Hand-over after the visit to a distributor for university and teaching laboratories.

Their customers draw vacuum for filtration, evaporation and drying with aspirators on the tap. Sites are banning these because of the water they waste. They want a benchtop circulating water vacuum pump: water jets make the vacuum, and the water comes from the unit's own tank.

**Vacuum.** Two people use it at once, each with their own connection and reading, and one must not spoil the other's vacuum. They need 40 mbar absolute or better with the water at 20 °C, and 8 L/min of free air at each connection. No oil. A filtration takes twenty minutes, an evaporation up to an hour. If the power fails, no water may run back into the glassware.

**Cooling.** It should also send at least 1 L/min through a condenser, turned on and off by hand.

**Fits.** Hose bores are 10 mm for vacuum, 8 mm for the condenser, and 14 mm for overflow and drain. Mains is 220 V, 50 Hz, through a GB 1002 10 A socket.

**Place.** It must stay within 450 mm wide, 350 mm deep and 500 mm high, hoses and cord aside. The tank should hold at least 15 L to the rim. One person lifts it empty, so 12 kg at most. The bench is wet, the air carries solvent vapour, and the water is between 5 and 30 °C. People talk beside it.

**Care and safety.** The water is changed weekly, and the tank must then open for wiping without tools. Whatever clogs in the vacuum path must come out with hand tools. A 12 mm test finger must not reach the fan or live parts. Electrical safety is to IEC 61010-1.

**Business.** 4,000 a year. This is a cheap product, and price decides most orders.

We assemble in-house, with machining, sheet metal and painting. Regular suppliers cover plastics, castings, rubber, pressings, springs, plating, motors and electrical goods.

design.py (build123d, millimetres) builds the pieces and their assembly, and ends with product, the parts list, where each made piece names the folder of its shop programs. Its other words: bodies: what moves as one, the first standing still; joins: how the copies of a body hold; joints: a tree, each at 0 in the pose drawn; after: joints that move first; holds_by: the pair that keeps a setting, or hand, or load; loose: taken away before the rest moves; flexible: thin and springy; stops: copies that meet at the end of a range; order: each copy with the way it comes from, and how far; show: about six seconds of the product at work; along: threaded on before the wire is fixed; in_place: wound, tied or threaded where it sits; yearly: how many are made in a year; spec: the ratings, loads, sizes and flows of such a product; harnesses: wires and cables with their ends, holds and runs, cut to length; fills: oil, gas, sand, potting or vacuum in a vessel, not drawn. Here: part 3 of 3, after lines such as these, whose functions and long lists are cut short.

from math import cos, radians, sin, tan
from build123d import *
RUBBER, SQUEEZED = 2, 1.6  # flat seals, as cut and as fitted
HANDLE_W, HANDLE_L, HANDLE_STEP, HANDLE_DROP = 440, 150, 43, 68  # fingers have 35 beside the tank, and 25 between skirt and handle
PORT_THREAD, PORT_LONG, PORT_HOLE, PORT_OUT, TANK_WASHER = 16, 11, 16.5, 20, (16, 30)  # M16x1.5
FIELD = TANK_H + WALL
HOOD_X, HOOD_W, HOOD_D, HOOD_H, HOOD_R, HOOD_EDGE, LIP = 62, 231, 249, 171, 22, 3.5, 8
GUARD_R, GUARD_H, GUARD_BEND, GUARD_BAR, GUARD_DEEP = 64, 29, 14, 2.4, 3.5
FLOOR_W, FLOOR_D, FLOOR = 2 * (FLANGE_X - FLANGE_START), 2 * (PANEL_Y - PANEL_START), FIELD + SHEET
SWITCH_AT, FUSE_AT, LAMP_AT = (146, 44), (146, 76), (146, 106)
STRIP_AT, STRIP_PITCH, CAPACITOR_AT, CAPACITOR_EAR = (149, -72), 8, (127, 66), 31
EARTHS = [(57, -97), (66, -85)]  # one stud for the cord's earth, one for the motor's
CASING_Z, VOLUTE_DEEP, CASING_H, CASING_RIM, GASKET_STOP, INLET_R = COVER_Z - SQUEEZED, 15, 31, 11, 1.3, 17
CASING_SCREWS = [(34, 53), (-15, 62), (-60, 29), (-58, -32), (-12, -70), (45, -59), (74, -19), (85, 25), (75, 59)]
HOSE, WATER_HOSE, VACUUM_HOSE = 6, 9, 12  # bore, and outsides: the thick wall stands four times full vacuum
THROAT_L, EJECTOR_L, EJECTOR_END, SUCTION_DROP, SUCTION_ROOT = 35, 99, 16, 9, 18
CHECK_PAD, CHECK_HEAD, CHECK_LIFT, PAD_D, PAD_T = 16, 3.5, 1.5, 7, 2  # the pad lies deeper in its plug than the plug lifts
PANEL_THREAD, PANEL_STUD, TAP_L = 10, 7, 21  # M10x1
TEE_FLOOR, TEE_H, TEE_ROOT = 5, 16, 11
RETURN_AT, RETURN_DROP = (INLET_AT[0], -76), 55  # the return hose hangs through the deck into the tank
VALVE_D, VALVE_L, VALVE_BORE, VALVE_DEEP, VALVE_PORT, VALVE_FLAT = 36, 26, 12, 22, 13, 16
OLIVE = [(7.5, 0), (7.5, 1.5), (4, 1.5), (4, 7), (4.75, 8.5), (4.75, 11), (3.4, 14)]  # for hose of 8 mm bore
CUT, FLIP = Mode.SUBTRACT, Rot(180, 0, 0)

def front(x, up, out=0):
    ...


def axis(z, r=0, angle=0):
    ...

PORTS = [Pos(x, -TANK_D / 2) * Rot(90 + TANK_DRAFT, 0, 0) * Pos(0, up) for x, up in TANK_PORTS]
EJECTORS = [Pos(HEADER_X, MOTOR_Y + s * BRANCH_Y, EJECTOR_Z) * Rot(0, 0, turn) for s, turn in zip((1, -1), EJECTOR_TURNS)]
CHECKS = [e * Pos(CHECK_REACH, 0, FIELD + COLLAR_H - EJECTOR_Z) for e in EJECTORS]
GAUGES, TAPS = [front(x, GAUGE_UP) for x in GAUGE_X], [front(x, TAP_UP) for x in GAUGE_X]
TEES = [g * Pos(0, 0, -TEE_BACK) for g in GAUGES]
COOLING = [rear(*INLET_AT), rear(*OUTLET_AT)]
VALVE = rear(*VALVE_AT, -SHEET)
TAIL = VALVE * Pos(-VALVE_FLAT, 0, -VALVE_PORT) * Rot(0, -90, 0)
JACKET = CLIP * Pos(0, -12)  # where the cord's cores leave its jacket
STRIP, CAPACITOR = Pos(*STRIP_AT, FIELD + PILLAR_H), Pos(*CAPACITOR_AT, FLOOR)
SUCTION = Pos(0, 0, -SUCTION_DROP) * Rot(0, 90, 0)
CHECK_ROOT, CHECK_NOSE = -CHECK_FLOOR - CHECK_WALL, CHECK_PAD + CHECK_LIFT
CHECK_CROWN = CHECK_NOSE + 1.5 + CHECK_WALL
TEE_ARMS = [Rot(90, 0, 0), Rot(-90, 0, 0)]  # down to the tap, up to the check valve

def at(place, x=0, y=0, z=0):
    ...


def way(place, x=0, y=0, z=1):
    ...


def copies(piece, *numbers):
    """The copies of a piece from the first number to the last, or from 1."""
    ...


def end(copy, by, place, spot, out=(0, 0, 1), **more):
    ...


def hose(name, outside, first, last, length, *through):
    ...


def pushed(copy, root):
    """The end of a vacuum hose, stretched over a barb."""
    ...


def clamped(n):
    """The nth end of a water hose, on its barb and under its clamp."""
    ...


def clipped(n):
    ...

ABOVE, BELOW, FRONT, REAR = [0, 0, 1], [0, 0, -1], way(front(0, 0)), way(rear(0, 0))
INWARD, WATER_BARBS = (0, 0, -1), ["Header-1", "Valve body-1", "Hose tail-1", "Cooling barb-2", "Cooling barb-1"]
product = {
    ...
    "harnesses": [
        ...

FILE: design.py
        *[hose(f"Vacuum hose {n}", VACUUM_HOSE, pushed(f"Tee-{n}", tee * TEE_ARMS[1] * Pos(0, 0, TEE_ROOT)), pushed(f"Check valve seat-{n}", check * Pos(0, 0, CHECK_CROWN)), length, *through)
          for n, tee, check, length, through in zip((1, 2), TEES, CHECKS, (221, 211), ([[60, 62, 388], [31, 70, 350]], [[-6, 25, 390], [-24, -6, 350]]))],
        *[hose(f"Ejector hose {n}", VACUUM_HOSE, pushed(f"Check valve body-{n}", check * Pos(0, 0, CHECK_ROOT) * FLIP), pushed(f"Ejector-{n}", jet * SUCTION * Pos(0, 0, SUCTION_ROOT)), 93) for n, check, jet in zip((1, 2), CHECKS, EJECTORS)],
        hose("Feed hose", WATER_HOSE, clamped(1), clamped(2), 123),
        hose("Outlet hose", WATER_HOSE, clamped(3), clamped(4), 195, [-36, -82, 325], [-22, -62, 280], [10, -62, 264]),
        hose("Return hose", WATER_HOSE, clamped(5), {"by": "open", "at": [*RETURN_AT, FIELD - RETURN_DROP], "out": ABOVE}, 93, [*RETURN_AT, FIELD]),
        {"name": "Mains", "after": "Wire clip-1",
         "ends": {"cord": end("Mains cord-1", "lead", JACKET, (0, 0, 0), (0, -1, 0)),
                  "strip": end("Terminal strip-1", "ferrule", STRIP, (0, -8.25, 3.4), (0, -1, 0), row=[1, 0, 0], pitch=STRIP_PITCH),
                  "motor": end("Motor-1", "lead", axis(FLOOR + 18, 40, -75), (0, 0, 0), (1, 0, 0)),
                  **{name: end(f"Earth stud-{n}", "ring M4", Pos(*EARTHS[n - 1], FLOOR), (0, 0, 3.2), (1, 0, 0), row=ABOVE) for n, name in ((1, "earth"), (2, "bond"))}},
         "holds": {"fork": {"at": [98, -100, 257], "along": [1, 0, 0]}, "clip": clipped(1)},
         "runs": [["cord", 110, [96, -90, 334], [88, -84, 300], "fork", 24, "clip", 36, "strip"], ["motor", 49, "fork"], ["bond", 31, "fork"],
                  ["earth", 75, [80, -102, 250], [70, -106, 265], [79, -105, 276], "fork"]],  # a slack loop: if the cord slips in its clamp, the earth is the last core to pull taut
         "wires": [["L", "cord.1", "strip.1", "0.75 mm2 brown", 1.4], ["N", "cord.2", "strip.2", "0.75 mm2 blue", 1.4], ["PE", "cord.3", "earth.1", "0.75 mm2 green-yellow"],
                   ["N", "motor.1", "strip.2", "0.75 mm2 blue", 1.4], ["RUN", "motor.2", "strip.3", "0.75 mm2 red", 1], ["AUX", "motor.3", "strip.4", "0.75 mm2 black", 0.6],
                   ["PE", "motor.4", "bond.1", "0.75 mm2 green-yellow"]]},
        {"name": "Panel", "after": "Wire clip-1",
         "ends": {"strip": end("Terminal strip-1", "ferrule", STRIP, (0, 8.25, 3.4), (0, 1, 0), row=[1, 0, 0], pitch=STRIP_PITCH),
                  "capacitor": end("Capacitor-1", "lead", CAPACITOR, (12, -18.5, 12.5), (0, -1, 0)),
                  "switch": end("Switch-1", "spade 4.8", front(*SWITCH_AT), (0, 0, -18), INWARD, row=way(TAPS[0], 0, 1, 0), pitch=7),
                  "fuse": end("Fuse holder-1", "spade 4.8", front(*FUSE_AT), (0, 0, -30), INWARD, row=way(TAPS[0], 0, 1, 0), pitch=7),
                  "lamp": end("Lamp-1", "lead", front(*LAMP_AT), (0, 0, -32), INWARD)},
         "holds": {"clip": clipped(2), "fork": {"at": [148, 12, 257], "along": [0, 1, 0]}},
         "runs": [["strip", 49, "clip", 25, "fork", 39, "capacitor"], ["fork", 82, "switch"], ["fork", 88, "fuse"], ["fork", 117, "lamp"]],
         "wires": [["L", "strip.1", "fuse.2", "0.75 mm2 brown", 1.4], ["FUSED", "fuse.1", "switch.2", "0.75 mm2 brown", 1.4], ["RUN", "switch.1", "strip.3", "0.75 mm2 red", 1.4],
                   ["RUN", "switch.1", "lamp.1", "0.5 mm2 red", 0.01], ["N", "lamp.2", "strip.2", "0.5 mm2 blue", 0.01],
                   ["RUN", "capacitor.1", "strip.3", "0.5 mm2 black", 0.6], ["AUX", "capacitor.2", "strip.4", "0.5 mm2 black", 0.6]]},
    ],
    "fills": [{"in": "Tank-1", "of": "water", "litres": 10}],
    "show": [
        {"move": {"lid": 60}, "seconds": 0.7}, {"move": {"lid": 0}, "seconds": 0.7}, {"move": {"switch": 20}, "light": True, "seconds": 0.3},
        {"move": {"motor": 1440, "gauge 1": 265, "gauge 2": 265}, "seconds": 2, "steady": True},
        {"move": {"motor": 2520, "valve": 90}, "seconds": 1.5, "steady": True},
        {"move": {"switch": 0, "check 1": CHECK_LIFT, "check 2": CHECK_LIFT, "valve": 0}, "light": False, "seconds": 0.8},
    ],
    "spec": {
        "size": [HANDLE_W, None, FIELD + HOOD_H + GUARD_H], "volts": 220, "watts": 180, "rpm": 2800, "mbar": 30, "bar": 1, "range_c": [5, 30],  # watts at the motor's shaft; mbar with the water at 20 C, and 50 at 30 C
        "grams": 9200,  # empty
        "mates": [*[[f"Suction tap-{n}", "hose barb 10", at(p, z=TAP_L), way(p)] for n, p in enumerate(TAPS, 1)],
                  *[[f"Cooling barb-{n}", "hose barb 8", at(p, z=OLIVE[-1][1]), way(p)] for n, p in enumerate(COOLING, 1)],
                  *[[f"Tank barb-{n}", "hose barb 14", at(p, z=SQUEEZED + PORT_OUT), way(p)] for n, p in enumerate(PORTS, 1)]],
        "vacuum": [c for piece in ("Suction tap", "Gauge", "Gauge O-ring", "Tee", "Check valve seat", "Check valve O-ring", "Check valve body", "Check valve plug", "Check valve pad",
                                   "Nozzle", "Nozzle O-ring", "Ejector") for c in copies(piece, 2)],
        "wetted": [*[f"{piece}-1" for piece in ("Tank", "Drain stopper", "Deck", "Column", "Motor rotor", "Motor seal", "Seal seat", "Seal head", "Pump cover", "Casing gasket", "Pump casing", "Impeller",
                                                "Impeller shroud", "Impeller washer", "Impeller nut", "Inlet screen", "Header", "Header cap", "Valve body", "Valve plug", "Valve O-ring",
                                                "Valve seat", "Seat O-ring", "Hose tail", "Impeller hub", "Impeller key")],
                   *[c for piece in ("Nozzle", "Ejector", "Silencer", "Cooling barb", "Tank barb", "Tank washer", "Tank nut", "Screen screw") for c in copies(piece, 2)],
                   *copies("Pipe washer", 4), *copies("Column screw", 4), *copies("Casing screw", len(CASING_SCREWS))],
        "meets": ["water", "air", "solvent vapour"],
        "loads": [{"in": "Pump casing-1", "bar": 1}, {"in": "Header-1", "bar": 1}, {"joint": "motor", "newton_metres": 0.62}],
        "flows": [
            *[{"of": "water", "bar": 1, "in": at(axis(CASING_Z - CASING_H + 3, 12)), "out": at(e, z=2 - EJECTOR_L), "bore": 4} for e in EJECTORS],
            *[{"of": "air", "in": at(e * SUCTION, z=SUCTION_ROOT), "out": at(e, z=2 - EJECTOR_L), "bore": 2} for e in EJECTORS],
            *[{"of": "air", "in": at(c, z=CHECK_CROWN), "out": at(c, z=CHECK_ROOT + 1), "open": {f"check {n}": 0}, "shut": {f"check {n}": CHECK_LIFT}} for n, c in enumerate(CHECKS, 1)],
            {"of": "water", "bar": 1, "in": at(VALVE, z=2 - VALVE_L), "out": at(TAIL, z=2), "open": {"valve": 90}, "shut": {"valve": 0}, "bore": 3.5}],
    },
}
